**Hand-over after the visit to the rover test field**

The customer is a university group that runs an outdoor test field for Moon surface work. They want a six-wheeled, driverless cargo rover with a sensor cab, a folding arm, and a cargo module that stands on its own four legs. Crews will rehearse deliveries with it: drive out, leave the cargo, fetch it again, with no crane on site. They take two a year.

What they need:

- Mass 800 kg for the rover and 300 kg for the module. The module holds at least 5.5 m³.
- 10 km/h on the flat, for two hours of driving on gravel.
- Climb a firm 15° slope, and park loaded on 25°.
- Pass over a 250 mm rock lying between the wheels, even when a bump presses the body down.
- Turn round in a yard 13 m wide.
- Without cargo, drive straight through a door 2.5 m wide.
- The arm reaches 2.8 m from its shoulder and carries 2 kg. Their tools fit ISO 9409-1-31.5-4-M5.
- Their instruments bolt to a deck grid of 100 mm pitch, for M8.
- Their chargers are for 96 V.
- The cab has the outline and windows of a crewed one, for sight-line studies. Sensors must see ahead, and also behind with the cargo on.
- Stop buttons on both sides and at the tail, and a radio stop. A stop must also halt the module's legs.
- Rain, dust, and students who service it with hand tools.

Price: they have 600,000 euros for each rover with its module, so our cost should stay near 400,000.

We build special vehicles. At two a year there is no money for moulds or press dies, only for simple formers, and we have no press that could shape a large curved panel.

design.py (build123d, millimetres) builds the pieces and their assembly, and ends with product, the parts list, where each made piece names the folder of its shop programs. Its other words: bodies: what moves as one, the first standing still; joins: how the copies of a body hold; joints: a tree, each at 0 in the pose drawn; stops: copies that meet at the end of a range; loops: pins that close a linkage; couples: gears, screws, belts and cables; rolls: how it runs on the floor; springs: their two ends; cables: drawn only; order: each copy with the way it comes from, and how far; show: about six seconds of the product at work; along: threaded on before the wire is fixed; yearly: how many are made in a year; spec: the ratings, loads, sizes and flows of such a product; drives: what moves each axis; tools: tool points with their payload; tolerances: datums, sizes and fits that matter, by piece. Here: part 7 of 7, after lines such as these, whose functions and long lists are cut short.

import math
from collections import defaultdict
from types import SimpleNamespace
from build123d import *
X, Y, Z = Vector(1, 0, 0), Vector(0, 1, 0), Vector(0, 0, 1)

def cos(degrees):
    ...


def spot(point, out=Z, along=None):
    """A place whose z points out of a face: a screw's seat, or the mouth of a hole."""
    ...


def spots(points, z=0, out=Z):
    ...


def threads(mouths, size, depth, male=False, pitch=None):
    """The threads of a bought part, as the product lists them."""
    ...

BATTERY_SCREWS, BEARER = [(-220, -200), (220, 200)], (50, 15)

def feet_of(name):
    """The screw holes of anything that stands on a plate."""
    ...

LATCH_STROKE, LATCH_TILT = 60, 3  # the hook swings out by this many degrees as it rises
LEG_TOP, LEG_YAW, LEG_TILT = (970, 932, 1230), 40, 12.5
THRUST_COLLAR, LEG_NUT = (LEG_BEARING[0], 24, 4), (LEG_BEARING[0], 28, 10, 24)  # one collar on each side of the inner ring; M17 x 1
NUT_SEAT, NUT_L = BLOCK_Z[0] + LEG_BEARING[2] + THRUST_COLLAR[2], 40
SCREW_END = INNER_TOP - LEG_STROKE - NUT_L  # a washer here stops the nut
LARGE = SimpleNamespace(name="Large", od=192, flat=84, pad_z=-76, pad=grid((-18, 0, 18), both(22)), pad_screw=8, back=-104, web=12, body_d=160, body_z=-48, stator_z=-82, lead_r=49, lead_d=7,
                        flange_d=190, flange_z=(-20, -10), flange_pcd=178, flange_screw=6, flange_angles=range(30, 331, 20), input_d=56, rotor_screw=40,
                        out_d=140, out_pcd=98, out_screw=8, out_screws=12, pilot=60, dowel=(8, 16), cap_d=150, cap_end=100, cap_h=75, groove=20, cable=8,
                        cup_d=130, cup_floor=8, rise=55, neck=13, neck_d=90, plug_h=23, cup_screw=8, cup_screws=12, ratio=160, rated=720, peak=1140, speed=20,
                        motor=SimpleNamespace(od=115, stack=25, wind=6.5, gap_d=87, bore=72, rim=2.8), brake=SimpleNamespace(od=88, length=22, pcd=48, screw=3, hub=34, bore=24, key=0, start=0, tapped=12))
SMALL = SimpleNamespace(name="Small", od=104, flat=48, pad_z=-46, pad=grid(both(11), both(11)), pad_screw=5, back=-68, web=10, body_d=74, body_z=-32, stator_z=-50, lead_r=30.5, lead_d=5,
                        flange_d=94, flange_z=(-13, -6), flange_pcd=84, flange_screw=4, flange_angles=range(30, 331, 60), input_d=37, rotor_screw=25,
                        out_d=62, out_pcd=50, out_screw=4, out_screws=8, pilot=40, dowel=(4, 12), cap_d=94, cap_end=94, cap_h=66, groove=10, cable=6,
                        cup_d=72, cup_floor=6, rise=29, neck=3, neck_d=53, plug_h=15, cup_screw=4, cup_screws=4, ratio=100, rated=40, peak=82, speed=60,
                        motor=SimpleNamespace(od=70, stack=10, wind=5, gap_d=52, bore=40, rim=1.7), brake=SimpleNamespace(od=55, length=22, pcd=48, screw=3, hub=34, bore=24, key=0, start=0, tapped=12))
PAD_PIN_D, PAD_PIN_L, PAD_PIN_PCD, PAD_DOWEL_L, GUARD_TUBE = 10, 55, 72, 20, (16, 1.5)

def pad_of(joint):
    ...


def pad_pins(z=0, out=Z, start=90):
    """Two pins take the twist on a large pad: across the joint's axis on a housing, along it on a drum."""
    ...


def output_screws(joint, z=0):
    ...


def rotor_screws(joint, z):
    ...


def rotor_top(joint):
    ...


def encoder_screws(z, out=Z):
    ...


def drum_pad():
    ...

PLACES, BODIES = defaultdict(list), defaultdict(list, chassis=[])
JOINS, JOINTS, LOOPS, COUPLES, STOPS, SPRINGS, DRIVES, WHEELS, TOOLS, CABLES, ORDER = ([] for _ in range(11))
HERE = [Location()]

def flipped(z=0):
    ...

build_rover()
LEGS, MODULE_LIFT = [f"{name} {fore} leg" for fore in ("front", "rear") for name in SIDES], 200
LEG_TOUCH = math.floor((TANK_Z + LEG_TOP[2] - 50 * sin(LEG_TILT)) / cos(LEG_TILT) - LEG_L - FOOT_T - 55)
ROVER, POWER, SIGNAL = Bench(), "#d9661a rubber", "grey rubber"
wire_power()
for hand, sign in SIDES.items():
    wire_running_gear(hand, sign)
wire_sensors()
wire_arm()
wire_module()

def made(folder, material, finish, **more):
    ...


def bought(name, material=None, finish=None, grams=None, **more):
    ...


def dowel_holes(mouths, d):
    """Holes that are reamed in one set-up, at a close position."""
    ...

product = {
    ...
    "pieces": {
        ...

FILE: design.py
        "Heel": made("heel", "aluminium 5052-H32", "#e4e4de paint"),
        "Heel bevel": made("heel_bevel", "aluminium 5052-H32", "#e4e4de paint"),
        "Lidar tower": made("lidar_tower", "PA12", "black plastic"),
        "Lidar wedge": made("lidar_wedge", "PA12", "black plastic"),
        "Lidar shelf": made("lidar_shelf", "PA12", "black plastic"),
        "Roof camera stand": made("roof_camera_stand", "PA12", "black plastic"),
        "Deck camera stand": made("deck_camera_stand", "PA12", "black plastic"),
        "Receiver stand": made("receiver_stand", "PA12", "black plastic"),
        "Inverter": bought("motor inverter 96 V, 35 A, 90 A peak, CAN, with safe torque off", "aluminium", "aluminium", 1500),
        "Computer": bought("rugged computer 12 V 120 W", "aluminium", "#17181b paint", 4500),
        "Converter 24 V": bought("isolated converter 96 V to 24 V, 1500 W", "aluminium", "aluminium", 2400),
        "Converter 48 V": bought("isolated converter 96 V to 48 V, 1500 W", "aluminium", "aluminium", 2400),
        "Brake chopper": bought("brake chopper with its resistor, clamps a 48 V rail at 54 V, 300 W, 1500 W peak", "aluminium", "aluminium", 900),
        "Converter 12 V": bought("isolated converter 96 V to 12 V, 300 W", "aluminium", "aluminium", 900),
        "Network switch": bought("Ethernet switch, 16 ports with PoE, 12 V", "aluminium", "#17181b paint", 700),
        "Radio": bought("radio 2.4 GHz, 12 V", "aluminium", "aluminium", 400),
        "Stop radio": bought("safety radio stop 900 MHz, two-way, 12 V, relay contacts open on a stop or a lost link", "aluminium", "#e0b418 paint", 450),
        "Contactor": bought("contactor 120 V 250 A, coil 12 V, with precharge", "PC-ABS V0", "black plastic", 450),
        "Module battery": bought("lithium-ion battery 24 V 15 Ah with protection, fuse and thermistor", "PC-ABS V0", "black plastic", 2800),
        "Module controller": bought("controller 24 V with inertial sensor and radio", "aluminium", "aluminium", 250),
        "Module contactor": bought("contactor 24 V 80 A, coil 24 V", "PC-ABS V0", "black plastic", 250),
        "Module stop radio": bought("safety radio stop 900 MHz, two-way, 24 V, aerial inside, relay contacts open on a stop or a lost link", "PC-ABS V0", "#e0b418 plastic", 150),

        "Distribution block": bought("two-pole distribution block 120 V 250 A, with nine fused ways", "PC-ABS V0", "black plastic", 600),
        "Fuse block": bought("fuse block for 48 V 30 A, 24 V 80 A and 12 V 30 A, 24 ways", "PC-ABS V0", "black plastic", 500),
        "Junction box": bought("junction box IP67 with fuses and Ethernet switch, 24 V", "aluminium", "#17181b paint", 300),
        "Lidar": bought("lidar, 128 beams, 12 V 20 W", "aluminium", "aluminium", 450),
        "Lidar window": bought("lidar, 128 beams, 12 V 20 W", "PC", "#241c24 plastic", 50),
        "Camera": bought("network camera, PoE 5 W", "aluminium", "#17181b paint", 90),
        "Receiver": bought("satellite-aided inertial unit 12 V 5 W", "PC", "#26282c plastic", 600),
        "Flat lamp": bought("LED flood lamp 24 V 18 W", "aluminium", "#17181b paint", 350),
        "Flat lamp lens": bought("LED flood lamp 24 V 18 W", "PC", "#e8e8f0 plastic", 25),
        "Work lamp": bought("LED work lamp 24 V 36 W on its foot", "aluminium", "#17181b paint", 750, threads=threads(spots(feet_of("Work lamp"), 0, -Z), 5, 12)),
        "Work lamp lens": bought("LED work lamp 24 V 36 W on its foot", "PC", "#6d7178 plastic", 30),
        "Long antenna": bought("rod antenna 2.4 GHz 9 dBi with flange", "glass fibre", "white plastic", 450),
        "Short antenna": bought("rod antenna 900 MHz for the stop radio, with flange", "glass fibre", "white plastic", 380),
        "Battery": bought("lithium-ion battery module 24 V 125 Ah with protection and thermistors", "aluminium", "#3a5a8c paint", 27000, threads=threads(spots(BATTERY_SCREWS, 0, -Z), 8, 16)),
        "Fan": bought("fan 92 x 25, 24 V 4 W, IP55", "PBT-GF30", "#3a3c40 plastic", 100),
        "Fan filter": bought("filter mat in its frame for a 92 mm fan, IP54", "PC-ABS V0", "black plastic", 15),
        "Exhaust filter": bought("louvred exhaust filter 150 x 150, IP54", "PC-ABS V0", "#3a3c40 plastic", 180),
        "Service disconnect": bought("service disconnect 120 V 250 A, with the 200 A main fuse and a 6 A auxiliary fuse in its plug", "PA6-GF30 V0", "black plastic", 750),
        "Charge socket": bought("charging socket 120 V 50 A with cap", "PA6-GF30 V0", "#3a3c40 plastic", 250),
        "Stop station": bought("emergency stop button in its box, IP66, two break contacts, 24 V", "PC-ABS V0", "#e0b418 plastic", 160),
        "Stop station button": bought("emergency stop button in its box, IP66, two break contacts, 24 V", "PA6 V0", "#c0281e plastic", 30),
        "Key box": bought("key switch 24 V 5 A and capped charging socket 24 V 10 A in one box, IP66", "PC-ABS V0", "#3a3c40 plastic", 220),
        "Tapping screw": bought("TAPPING 4.2x13", "stainless steel A2", "stainless steel"),
        "Countersunk screw": bought("ISO10642 M6x20", "stainless steel A2", "stainless steel"),
        "Bridge board": made("bridge_board", "FR4", "green"),
        "Safety board": made("safety_board", "FR4", "green"),
        "Joint board": made("joint_board", "FR4", "green"),
        "Cradle": made("cradle", "aluminium 5052-H32", "#17181b paint"),
        "Liner": made("liner", "acetal (POM)", "black plastic"),
        "Liner screw": bought("ISO10642 M4x16", "stainless steel A2", "stainless steel"),
        "Lock nut M4": bought("ISO10511 M4", "stainless steel A2", "stainless steel"),
        "Saddle": made("saddle", "aluminium 5052-H32", "#17181b paint"),
        "Cam plate": made("cam_plate", "aluminium 5052-H32", "#17181b paint"),
        "Cradle bar": made("cradle_bar", "aluminium 6061-T6", "#17181b paint"),
        "Wing stiffener": made("wing_stiffener", "aluminium 6061-T6", "#2c2e32 paint"),
        "Hook": made("hook", "stainless steel 304", "stainless steel"),
        "Latch actuator": bought("electric linear actuator 24 V 5 A, 6000 N, 5 mm/s, stroke 100, self-locking, with position sensor", "aluminium", "#17181b paint", 1700),
        "Latch actuator rod": bought("electric linear actuator 24 V 5 A, 6000 N, 5 mm/s, stroke 100, self-locking, with position sensor", "stainless steel", "chrome", 700),
        "Tank shell": bought("rotomoulded polyethylene storage tank 6500 l, horizontal, 1860 x 2680", "HDPE", "#e6e1cf plastic"),
        "Vent": bought("snap-in breather for a 25 mm hole, 16 mm way, with felt", "rubber EPDM", "black rubber", 12),
        "Side band": made("side_band", "aluminium 5052-H32", "aluminium"),
        "Belly band": made("belly_band", "aluminium 5052-H32", "aluminium"),
        "Upper pad": made("upper_pad", "aluminium 5052-H32", "aluminium"),
        "Lower pad": made("lower_pad", "aluminium 5052-H32", "aluminium"),
        "Gusset": made("gusset", "aluminium 5052-H32", "aluminium"),
        "Left-hand strap": made("left_hand_strap", "aluminium 5052-H32", "aluminium"),
        "Right-hand strap": made("right_hand_strap", "aluminium 5052-H32", "aluminium"),
        "Fork fin": made("fork_fin", "aluminium 6061-T6", "aluminium"),
        "Pocket cheek": made("pocket_cheek", "aluminium 6061-T6", "aluminium"),
        "Pocket flange": made("pocket_flange", "aluminium 5052-H32", "aluminium"),
        "Box foot": made("box_foot", "aluminium 6061-T6", "aluminium"),
        "Pocket lintel": made("pocket_lintel", "aluminium 6061-T6", "aluminium"),
        "Guide rod": made("guide_rod", "aluminium 6061-T6", "aluminium"),
        "Catch bar": made("catch_bar", "alloy steel 42CrMo4", "zinc steel"),
        "Roll": bought("insulating blanket 2050 wide in coated glass cloth, rolled up", "fabric", "#e2dfd8 fabric", 3000),
        "Rear lashing": bought("hook-and-loop strap 35 wide, 450 long", "fabric", "black fabric", 20, flexible=True),
        "Small roll band": bought("hook-and-loop strap 35 wide, 380 long", "fabric", "black fabric", 20, flexible=True),
        "Large roll band": bought("hook-and-loop strap 35 wide, 420 long", "fabric", "black fabric", 20, flexible=True),
        "Front lashing": bought("hook-and-loop strap 35 wide, 540 long", "fabric", "black fabric", 20, flexible=True),
        "Front roll band": bought("hook-and-loop strap 35 wide, 460 long", "fabric", "black fabric", 20, flexible=True),
        "Roll plate": made("roll_plate", "aluminium 6061-T6", "aluminium"),
        "Roll block": made("roll_block", "aluminium 6061-T6", "aluminium"),
        "Box base": made("box_base", "aluminium 5052-H32", "aluminium"),
        "Box cover": made("box_cover", "ASA", "#d9d2a8 plastic"),
        "Height sensor": bought("ultrasonic distance sensor, waterproof, 24 V", "PBT-GF30", "black plastic", 40),
        "Upper fork": made("upper_fork", "aluminium 6061-T6", "aluminium"),
        "Lower fork": made("lower_fork", "aluminium 6061-T6", "aluminium"),
        "Fork crank": made("fork_crank", "aluminium 6061-T6", "aluminium"),
        "Fork head": made("fork_head", "aluminium 6061-T6", "aluminium"),
        "Leg lug": made("leg_lug", "aluminium 6061-T6", "#d8d9dc paint"),
        "Lower lug": made("lower_lug", "aluminium 6061-T6", "#d8d9dc paint"),
        "Strut tab": made("strut_tab", "aluminium 6061-T6", "aluminium"),
        "Leg tab": made("leg_tab", "aluminium 6061-T6", "#d8d9dc paint"),
        "Strut": made("strut", "aluminium 6061-T6", "aluminium"),
        "Rod end": bought("rod end M8, male", "stainless steel", "stainless steel", 40, threads=threads([spot((14, 0, 0), -X)], 8, 28, True)),
        "Leg tube": made("leg_tube", "aluminium 6061-T6", "#d8d9dc paint"),
        "Inner leg": made("inner_leg", "aluminium 6061-T6", "aluminium"),
        "Foot plate": made("foot_plate", "aluminium 6061-T6", "aluminium"),
        "Foot": bought("swivel levelling foot 100, M16", "steel and PA6", "#3a3c40 plastic", 380, threads=threads([Pos(0, 0, 30)], 16, 30, True)),
        "Keeper washer": bought("large washer ISO 7093 M5", "stainless steel", "stainless steel"),
        "Bearing block": made("bearing_block", "aluminium 6061-T6", "aluminium"),
        "Nut block": made("nut_block", "aluminium 6061-T6", "aluminium"),
        "Slide pad": made("slide_pad", "acetal (POM)", "white plastic"),
        "Lead screw": bought("trapezoidal lead screw Tr24x5 with machined ends and bronze flange nut", "steel C45", "steel", 4500, threads=threads([Pos(0, 0, NUT_SEAT + LEG_NUT[2] + 2)], LEG_NUT[0], LEG_NUT[2] + 4, True, 1) + threads([flipped(SCREW_END)], 10, 22)),
        "Lead nut": bought("trapezoidal lead screw Tr24x5 with machined ends and bronze flange nut", "bronze", "bronze", 380),
        "Leg motor": bought("worm gear motor 24 V 9 A, 180 rpm, 7 N m, hollow shaft, Hall encoder", "aluminium and steel", "#17181b paint", 2300),
        "Leg motor sleeve": bought("worm gear motor 24 V 9 A, 180 rpm, 7 N m, hollow shaft, Hall encoder", "steel", "steel", 250),
        "Leg bearing outer ring": bought("double-row angular contact bearing 3203, 17 x 40 x 17.5", "bearing steel", "steel", 60),
        "Leg bearing inner ring": bought("double-row angular contact bearing 3203, 17 x 40 x 17.5", "bearing steel", "steel", 36),
        "Bearing nut": bought("self-locking precision nut M17 x 1, 28 x 10", "steel", "blackened steel", 28, threads=threads([Pos(0, 0, LEG_NUT[2])], LEG_NUT[0], LEG_NUT[2], pitch=1)),
        "Thrust collar": bought("hardened spacer ring 17 x 24 x 4, ground", "bearing steel", "steel", 7),
        "Leg plug": bought("tube plug 110 x 110", "LDPE", "#d8d9dc plastic"),
        "Roller plate": made("roller_plate", "aluminium 6061-T6", "#d8d9dc paint"),
        "Roller": made("roller", "PA12", "black plastic"),
        "Proximity switch": bought("inductive proximity switch M8 x 1, 24 V, PNP, 3 mm on all metals, with lock nut", "stainless steel", "stainless steel", 15, threads=threads(HERE, 8, 3, True, 1)),
        "Large housing": made("large_housing", "aluminium 6061-T6", "#17181b anodised aluminium"),
        "Large motor stator": bought("frameless torque motor 115 x 25, bore 72, 6 N m at 9 A, 48 V, Hall sensors", "steel and copper", "copper", 1030),
        "Large motor rotor": bought("frameless torque motor 115 x 25, bore 72, 6 N m at 9 A, 48 V, Hall sensors", "steel and neodymium", "nickel", 400),
        "Large reducer": bought("strain wave reducer, hollow unit 45, 160 to 1, 819 N m continuous, 1147 N m peak, with output bearing", "alloy steel", "#17181b paint", 4600),
        "Large reducer input": bought("strain wave reducer, hollow unit 45, 160 to 1, 819 N m continuous, 1147 N m peak, with output bearing", "alloy steel", "steel", 390, threads=threads(rotor_screws(LARGE, rotor_top(LARGE)), 3, 11)),
        "Large reducer output": bought("strain wave reducer, hollow unit 45, 160 to 1, 819 N m continuous, 1147 N m peak, with output bearing", "bearing steel", "steel", 1900, threads=threads(output_screws(LARGE), LARGE.out_screw, 2 * LARGE.out_screw)),
        "Large brake": bought("spring-applied brake 6 N m, 48 V 14 W, 88 x 22, bore 24", "steel", "zinc steel", 700, threads=threads(encoder_screws(LARGE.brake.length), 3, LARGE.brake.tapped)),
        "Large brake hub": bought("spring-applied brake 6 N m, 48 V 14 W, 88 x 22, bore 24", "steel", "steel", 60),
        "Large rotor sleeve": made("large_rotor_sleeve", "aluminium 7075-T6", "aluminium"),
        "Large cap": made("large_cap", "PA12", "black plastic"),
        "Large guard tube": made("large_guard_tube", "aluminium 6061-T6", "aluminium"),
        "Large tube flange": made("large_tube_flange", "aluminium 6061-T6", "aluminium"),
        "Large cup": made("large_cup", "aluminium 6061-T6", "#17181b anodised aluminium"),
        "Large plug": made("large_plug", "aluminium 6061-T6", "#17181b anodised aluminium"),
        "Small housing": made("small_housing", "aluminium 6061-T6", "#17181b anodised aluminium"),
        "Small motor stator": bought("frameless torque motor 70 x 10, bore 40, 0.75 N m at 2.5 A, 48 V, Hall sensors", "steel and copper", "copper", 180),
        "Small motor rotor": bought("frameless torque motor 70 x 10, bore 40, 0.75 N m at 2.5 A, 48 V, Hall sensors", "steel and neodymium", "nickel", 70),
        "Small reducer": bought("strain wave reducer, hollow unit 20, 100 to 1, 40 N m, with output bearing", "alloy steel", "#17181b paint", 620),
        "Small reducer input": bought("strain wave reducer, hollow unit 20, 100 to 1, 40 N m, with output bearing", "alloy steel", "steel", 110, threads=threads(rotor_screws(SMALL, rotor_top(SMALL)), 3, 11)),
        "Small reducer output": bought("strain wave reducer, hollow unit 20, 100 to 1, 40 N m, with output bearing", "bearing steel", "steel", 230, threads=threads(output_screws(SMALL), SMALL.out_screw, 2 * SMALL.out_screw)),
        "Small brake": bought("spring-applied brake 0.8 N m, 48 V 7 W, 55 x 22, bore 24", "steel", "zinc steel", 220, threads=threads(encoder_screws(SMALL.brake.length), 3, SMALL.brake.tapped)),
        "Small brake hub": bought("spring-applied brake 0.8 N m, 48 V 7 W, 55 x 22, bore 24", "steel", "steel", 60),
        "Small rotor sleeve": made("small_rotor_sleeve", "aluminium 7075-T6", "aluminium"),
        "Small cap": made("small_cap", "PA12", "black plastic"),
        "Small guard tube": made("small_guard_tube", "aluminium 6061-T6", "aluminium"),
        "Small tube flange": made("small_tube_flange", "aluminium 6061-T6", "aluminium"),
        "Small cup": made("small_cup", "aluminium 6061-T6", "#17181b anodised aluminium"),
        "Small plug": made("small_plug", "aluminium 6061-T6", "#17181b anodised aluminium"),
        "Magnet ring": bought("absolute encoder ring 24 x 36 x 4, two tracks", "ferrite on steel", "black plastic", 15),
        "Output ring": bought("absolute encoder ring 16 x 36 x 4, two tracks", "ferrite on steel", "black plastic", 18),
        "Joint encoder": bought("double read head for two absolute encoder rings, 18 bit, 3.3 V, SPI, on three pillars", "aluminium", "aluminium", 20),
        "Guard bush": bought("polymer plain bush 16 x 18 x 10", "acetal (POM)", "#d9d2a8 plastic", 1),
        "Arm bearing outer ring": bought("BEARING 6805"),
        "Arm bearing inner ring": bought("BEARING 6805"),
        "Boom drum": made("boom_drum", "aluminium 6061-T6", "#17181b anodised aluminium"),
        "Drum lid": made("drum_lid", "aluminium 6061-T6", "#17181b anodised aluminium"),
        "Boom adapter": made("boom_adapter", "aluminium 6061-T6", "#17181b anodised aluminium"),
        "Boom sleeve": made("boom_sleeve", "aluminium 6061-T6", "#17181b anodised aluminium"),
        "Forearm sleeve": made("forearm_sleeve", "aluminium 6061-T6", "#17181b anodised aluminium"),
        "Wrist sleeve": made("wrist_sleeve", "aluminium 6061-T6", "#17181b anodised aluminium"),
        "Upper boom": bought("carbon fibre tube 96 x 2.5, cut to length and drilled", "carbon fibre", "#2a2a34 plastic", 1670),
        "Fore boom": bought("carbon fibre tube 70 x 2.5, cut to length and drilled", "carbon fibre", "#2a2a34 plastic", 990),
        "Tool flange": made("tool_flange", "aluminium 6061-T6", "#17181b anodised aluminium"),
        "Tool changer": bought("electric tool changer 48 V, ball lock, four contacts, arm side, for ISO 9409-1-31.5-4-M5", "aluminium", "#17181b paint", 450),
        "Arm plate": made("arm_plate", "aluminium 6061-T6", "#17181b paint"),
        "Arm knee": made("arm_knee", "aluminium 6061-T6", "#45484c paint"),
        "Arm spacer": made("arm_spacer", "aluminium 6061-T6", "#17181b anodised aluminium"),
        "Shroud pan": made("shroud_pan", "aluminium 5052-H32", "#17181b paint"),
        "Shroud lid": made("shroud_lid", "aluminium 5052-H32", "#17181b paint"),
        "Shroud face": made("shroud_face", "aluminium 5052-H32", "#17181b paint"),
        "Stow rail": made("stow_rail", "aluminium 6061-T6", "#17181b paint"),
        "Stow outrigger": made("stow_outrigger", "aluminium 6061-T6", "#17181b paint"),
        "Stow cheek": made("stow_cheek", "aluminium 6061-T6", "#17181b paint"),
        "Stow saddle": made("stow_saddle", "acetal (POM)", "black plastic"),
        "Wrist rest": made("wrist_rest", "aluminium 5052-H32", "#17181b paint"),
        "Rest pad": bought("self-adhesive EPDM pad 90 x 40 x 4", "rubber EPDM", "black rubber"),
        "Grommet 2 mm": bought("rubber grommet for a 32 mm hole in 2 mm sheet", "rubber EPDM", "black rubber"),
        "Grommet 4 mm": bought("rubber grommet for a 32 mm hole in 4 mm sheet", "rubber EPDM", "black rubber"),
        "Sealing grommet 2 mm for 14": bought("sealing grommet IP67 for a 32 mm hole in 2 mm sheet, cable 14 mm", "rubber EPDM", "black rubber"),
        "Sealing grommet 4 mm for 6": bought("sealing grommet IP67 for a 32 mm hole in 4 mm sheet, cable 6 mm", "rubber EPDM", "black rubber"),
        "Sealing grommet 4 mm for 8": bought("sealing grommet IP67 for a 32 mm hole in 4 mm sheet, cable 8 mm", "rubber EPDM", "black rubber"),
        "Sealing grommet 4 mm for 12": bought("sealing grommet IP67 for a 32 mm hole in 4 mm sheet, cable 12 mm", "rubber EPDM", "black rubber"),
        "Sealing grommet 4 mm for 14": bought("sealing grommet IP67 for a 32 mm hole in 4 mm sheet, cable 14 mm", "rubber EPDM", "black rubber"),
        "Lock nut M8": bought("ISO7040 M8", "stainless steel A2", "stainless steel"),
        "Lock nut M10": bought("ISO7040 M10", "stainless steel A2", "stainless steel"),
        "Lock nut M12": bought("ISO7040 M12", "steel", "zinc steel"),
        "Button screw M4x8": bought("ISO7380 M4x8", "stainless steel A2", "stainless steel"),
        "Button screw M4x12": bought("ISO7380 M4x12", "stainless steel A2", "stainless steel"),
        "Button screw M5x6": bought("ISO7380 M5x6", "stainless steel A2", "stainless steel"),
        "Button screw M5x10": bought("ISO7380 M5x10", "stainless steel A2", "stainless steel"),
        "Button screw M5x12": bought("ISO7380 M5x12", "stainless steel A2", "stainless steel"),
        "Button screw M5x16": bought("ISO7380 M5x16", "stainless steel A2", "stainless steel"),
        "Button screw M6x16": bought("ISO7380 M6x16", "stainless steel A2", "stainless steel"),
        "Dowel 4x8": bought("ISO2338 4x8", "steel", "steel"),
        "Dowel 10x20": bought("ISO2338 10x20", "steel", "steel"),
        "Spring pin 4x12": bought("slotted spring pin ISO 8752 4 x 12, heavy duty", "spring steel", "oiled spring steel", 0.7),
        "Spring pin 5x12": bought("slotted spring pin ISO 8752 5 x 12, heavy duty", "spring steel", "oiled spring steel", 1.1),
        "Spring pin 5x16": bought("slotted spring pin ISO 8752 5 x 16, heavy duty", "spring steel", "oiled spring steel", 1.5),
        "Spring pin 8x16": bought("slotted spring pin ISO 8752 8 x 16, heavy duty", "spring steel", "oiled spring steel", 3.6),
        "Spring pin 8x20": bought("slotted spring pin ISO 8752 8 x 20, heavy duty", "spring steel", "oiled spring steel", 4.5),
        "Screw M3x12": bought("ISO4762 M3x12", "stainless steel A2", "stainless steel"),
        "Screw M3x25": bought("ISO4762 M3x25", "stainless steel A2", "stainless steel"),
        "Screw M4x8": bought("ISO4762 M4x8", "stainless steel A2", "stainless steel"),
        "Screw M4x12": bought("ISO4762 M4x12", "stainless steel A2", "stainless steel"),
        "Screw M4x35": bought("ISO4762 M4x35", "stainless steel A2", "stainless steel"),
        "Screw M4x55": bought("ISO4762 M4x55", "stainless steel A2", "stainless steel"),
        "Screw M5x12": bought("ISO4762 M5x12", "stainless steel A2", "stainless steel"),
        "Screw M5x20": bought("ISO4762 M5x20", "stainless steel A2", "stainless steel"),
        "Screw M6x30": bought("ISO4762 M6x30", "stainless steel A2", "stainless steel"),
        "Screw M6x80": bought("ISO4762 M6x80", "stainless steel A2", "stainless steel"),
        "Screw M8x14": bought("ISO4762 M8x14", "stainless steel A2", "stainless steel"),
        "Screw M8x20": bought("ISO4762 M8x20", "stainless steel A2", "stainless steel"),
        "Screw M8x25": bought("ISO4762 M8x25", "stainless steel A2", "stainless steel"),
        "Screw M8x30": bought("ISO4762 M8x30", "stainless steel A2", "stainless steel"),
        "Screw M10x20": bought("ISO4762 M10x20", "stainless steel A2", "stainless steel"),
        "Screw M10x30": bought("ISO4762 M10x30", "stainless steel A2", "stainless steel"),
        "Screw M10x35": bought("ISO4762 M10x35", "stainless steel A2", "stainless steel"),
        "Screw M10x55": bought("ISO4762 M10x55", "stainless steel A2", "stainless steel"),
        "Screw M10x70": bought("ISO4762 M10x70", "stainless steel A2", "stainless steel"),
        "Screw M10x90": bought("ISO4762 M10x90", "stainless steel A2", "stainless steel"),
        "Screw M10x130": bought("ISO4762 M10x130", "stainless steel A2", "stainless steel"),
        "Screw M12x40": bought("ISO4762 M12x40", "stainless steel A2", "stainless steel"),
        "Screw M12x55": bought("ISO4762 M12x55", "stainless steel A2", "stainless steel"),
        "Steel screw M3x25": bought("ISO4762 M3x25", "alloy steel 12.9", "zinc flake steel"),
        "Steel screw M3x30": bought("ISO4762 M3x30", "alloy steel 12.9", "zinc flake steel"),
        "Steel screw M3x40": bought("ISO4762 M3x40", "alloy steel 12.9", "zinc flake steel"),
        "Steel screw M4x12": bought("ISO4762 M4x12", "alloy steel 12.9", "#26282c zinc flake steel"),
        "Steel screw M4x14": bought("ISO4762 M4x14", "alloy steel 12.9", "#26282c zinc flake steel"),
        "Steel screw M4x16": bought("ISO4762 M4x16", "alloy steel 12.9", "#26282c zinc flake steel"),
        "Steel screw M5x16": bought("ISO4762 M5x16", "alloy steel 12.9", "#26282c zinc flake steel"),
        "Steel screw M5x20": bought("ISO4762 M5x20", "alloy steel 12.9", "zinc flake steel"),
        "Steel screw M5x25": bought("ISO4762 M5x25", "alloy steel 12.9", "zinc flake steel"),
        "Steel screw M6x20": bought("ISO4762 M6x20", "alloy steel 12.9", "#26282c zinc flake steel"),
        "Steel screw M6x25": bought("ISO4762 M6x25", "alloy steel 12.9", "#26282c zinc flake steel"),
        "Steel screw M8x20": bought("ISO4762 M8x20", "alloy steel 12.9", "#26282c zinc flake steel"),
        "Steel screw M8x30": bought("ISO4762 M8x30", "alloy steel 12.9", "zinc flake steel"),
        "Steel screw M8x35": bought("ISO4762 M8x35", "alloy steel 12.9", "zinc flake steel"),
        "Steel screw M8x50": bought("ISO4762 M8x50", "alloy steel 12.9", "zinc flake steel"),
        "Steel screw M8x60": bought("ISO4762 M8x60", "alloy steel 12.9", "zinc flake steel"),
        "Steel screw M10x20": bought("ISO4762 M10x20", "alloy steel 12.9", "zinc flake steel"),
        "Steel screw M10x45": bought("ISO4762 M10x45", "alloy steel 12.9", "zinc flake steel"),
        "Steel screw M12x120": bought("ISO4762 M12x120", "alloy steel 12.9", "zinc flake steel"),
    },
    "tolerances": {
        "Large housing": {"features": dowel_holes([pad_of(LARGE) * hole for hole in pad_pins()], PAD_PIN_D)},
        "Boom drum": {"features": dowel_holes([drum_pad() * hole for hole in pad_pins(start=0)], PAD_PIN_D)},
        "Large plug": {"features": dowel_holes(pad_pins(LARGE.rise), PAD_PIN_D)},
        "Boom adapter": {"features": dowel_holes(pad_pins(0, -Z) + pad_pins(0, -Z, 0), PAD_PIN_D)},
    },
    "bodies": dict(BODIES),
    "joins": JOINS,  # screws without a lock nut are set with thread locker
    "joints": JOINTS,
    "stops": STOPS,
    "loops": LOOPS,
    "couples": COUPLES,
    "springs": SPRINGS,
    "rolls": {"along": [1, 0, 0], "wheels": WHEELS},
    "drives": DRIVES,
    "tools": TOOLS,
    # Rails. 96 V, 200 A: four battery modules in series, fused service disconnect, a contactor in each pole, distribution block; it feeds the six inverters (35 A, 90 A peak) and the 24 V and 48 V converters.
    # 48 V, 30 A: converter behind the contactors, fuse block; the arm, on a 15 A way. The brake chopper on this rail burns what the arm gives back as it lowers (160 W).
    # 24 V, 60 A: converter behind the contactors, fuse block; lamps 14 A, fans, and either wheel brakes 6 A and steering 2 x 15 A, or latches 2 x 5 A.
    # 12 V, 25 A: auxiliary fuse and converter ahead of the contactors, fuse block; computer, switch, both radios, safety board, contactor coils, lidars and cameras.
    # Module, 24 V, 40 A: its own battery, woken by the key and charged at the socket on the left rear leg; controller, stop radio and height sensor, and behind the module's contactor four legs at 9 A.
    # Each wheel: one hybrid cable from its inverter with three phases (6 mm2), Hall and encoder lines and the brake's pair; brake power, enable and CAN run from inverter to inverter.
    # Each steering, latch and leg motor: a bridge board on the CAN bus; position sensor, steering brake and 24 V end switches have their sockets there, and share the motor's cable.
    # Each arm joint: its joint board drives motor (9 A, 14.3 A peak, on 1.5 mm2) and brake, and reads the absolute encoder on rotor and output; 48 V (2.5 mm2) and the computer's CAN pass through the hollow shafts.
    # Each CAN bus ends in 120 ohm, by the jumper on its last board.
    # The rover's four stop buttons and its stop radio are in series on the safety board: they drop the contactors and the inverters' enable, the 24 V and 48 V rails die, and every brake closes.
    # The module's two stop buttons and its stop radio are in series with its contactor's coil. Both stop radios and the operator's handset are one net: a stop on any of them, or a lost link, stops rover and legs.
    # Lidars and cameras: Ethernet with power from the switch; those of the cab and its lamps through one loom and three junction boxes. Each antenna has a coaxial lead to its own radio.
    "cables": CABLES,
    "order": ORDER,
    "show": [
        {"move": {"roll": 1200}, "seconds": 1.2},
        {"move": {"left steering": 30, "right steering": 22}, "seconds": 0.5},
        {"move": {"left steering": 0, "right steering": 0}, "seconds": 0.5},
        {"move": {"arm shoulder": 2}, "seconds": 0.3},
        {"move": {"arm yaw": 16, "arm shoulder": 9}, "seconds": 0.3},
        {"move": {"arm yaw": 74, "arm shoulder": 24}, "seconds": 0.7},
        {"move": {"arm elbow": 140, "wrist pitch": 60, "wrist yaw": 45, "wrist roll": 120}, "seconds": 1},
        {"move": {"left latch": LATCH_STROKE, "right latch": LATCH_STROKE}, "seconds": 0.5},
        {"move": dict.fromkeys(LEGS, LEG_TOUCH), "seconds": 1.2},
        {"move": {"module": MODULE_LIFT, **dict.fromkeys(LEGS, LEG_TOUCH + MODULE_LIFT / cos(LEG_TILT))}, "seconds": 0.8},
    ],
    "spec": {"grams": 1_100_000, "volts": 96},  # 800 kg rover and its 300 kg module
}
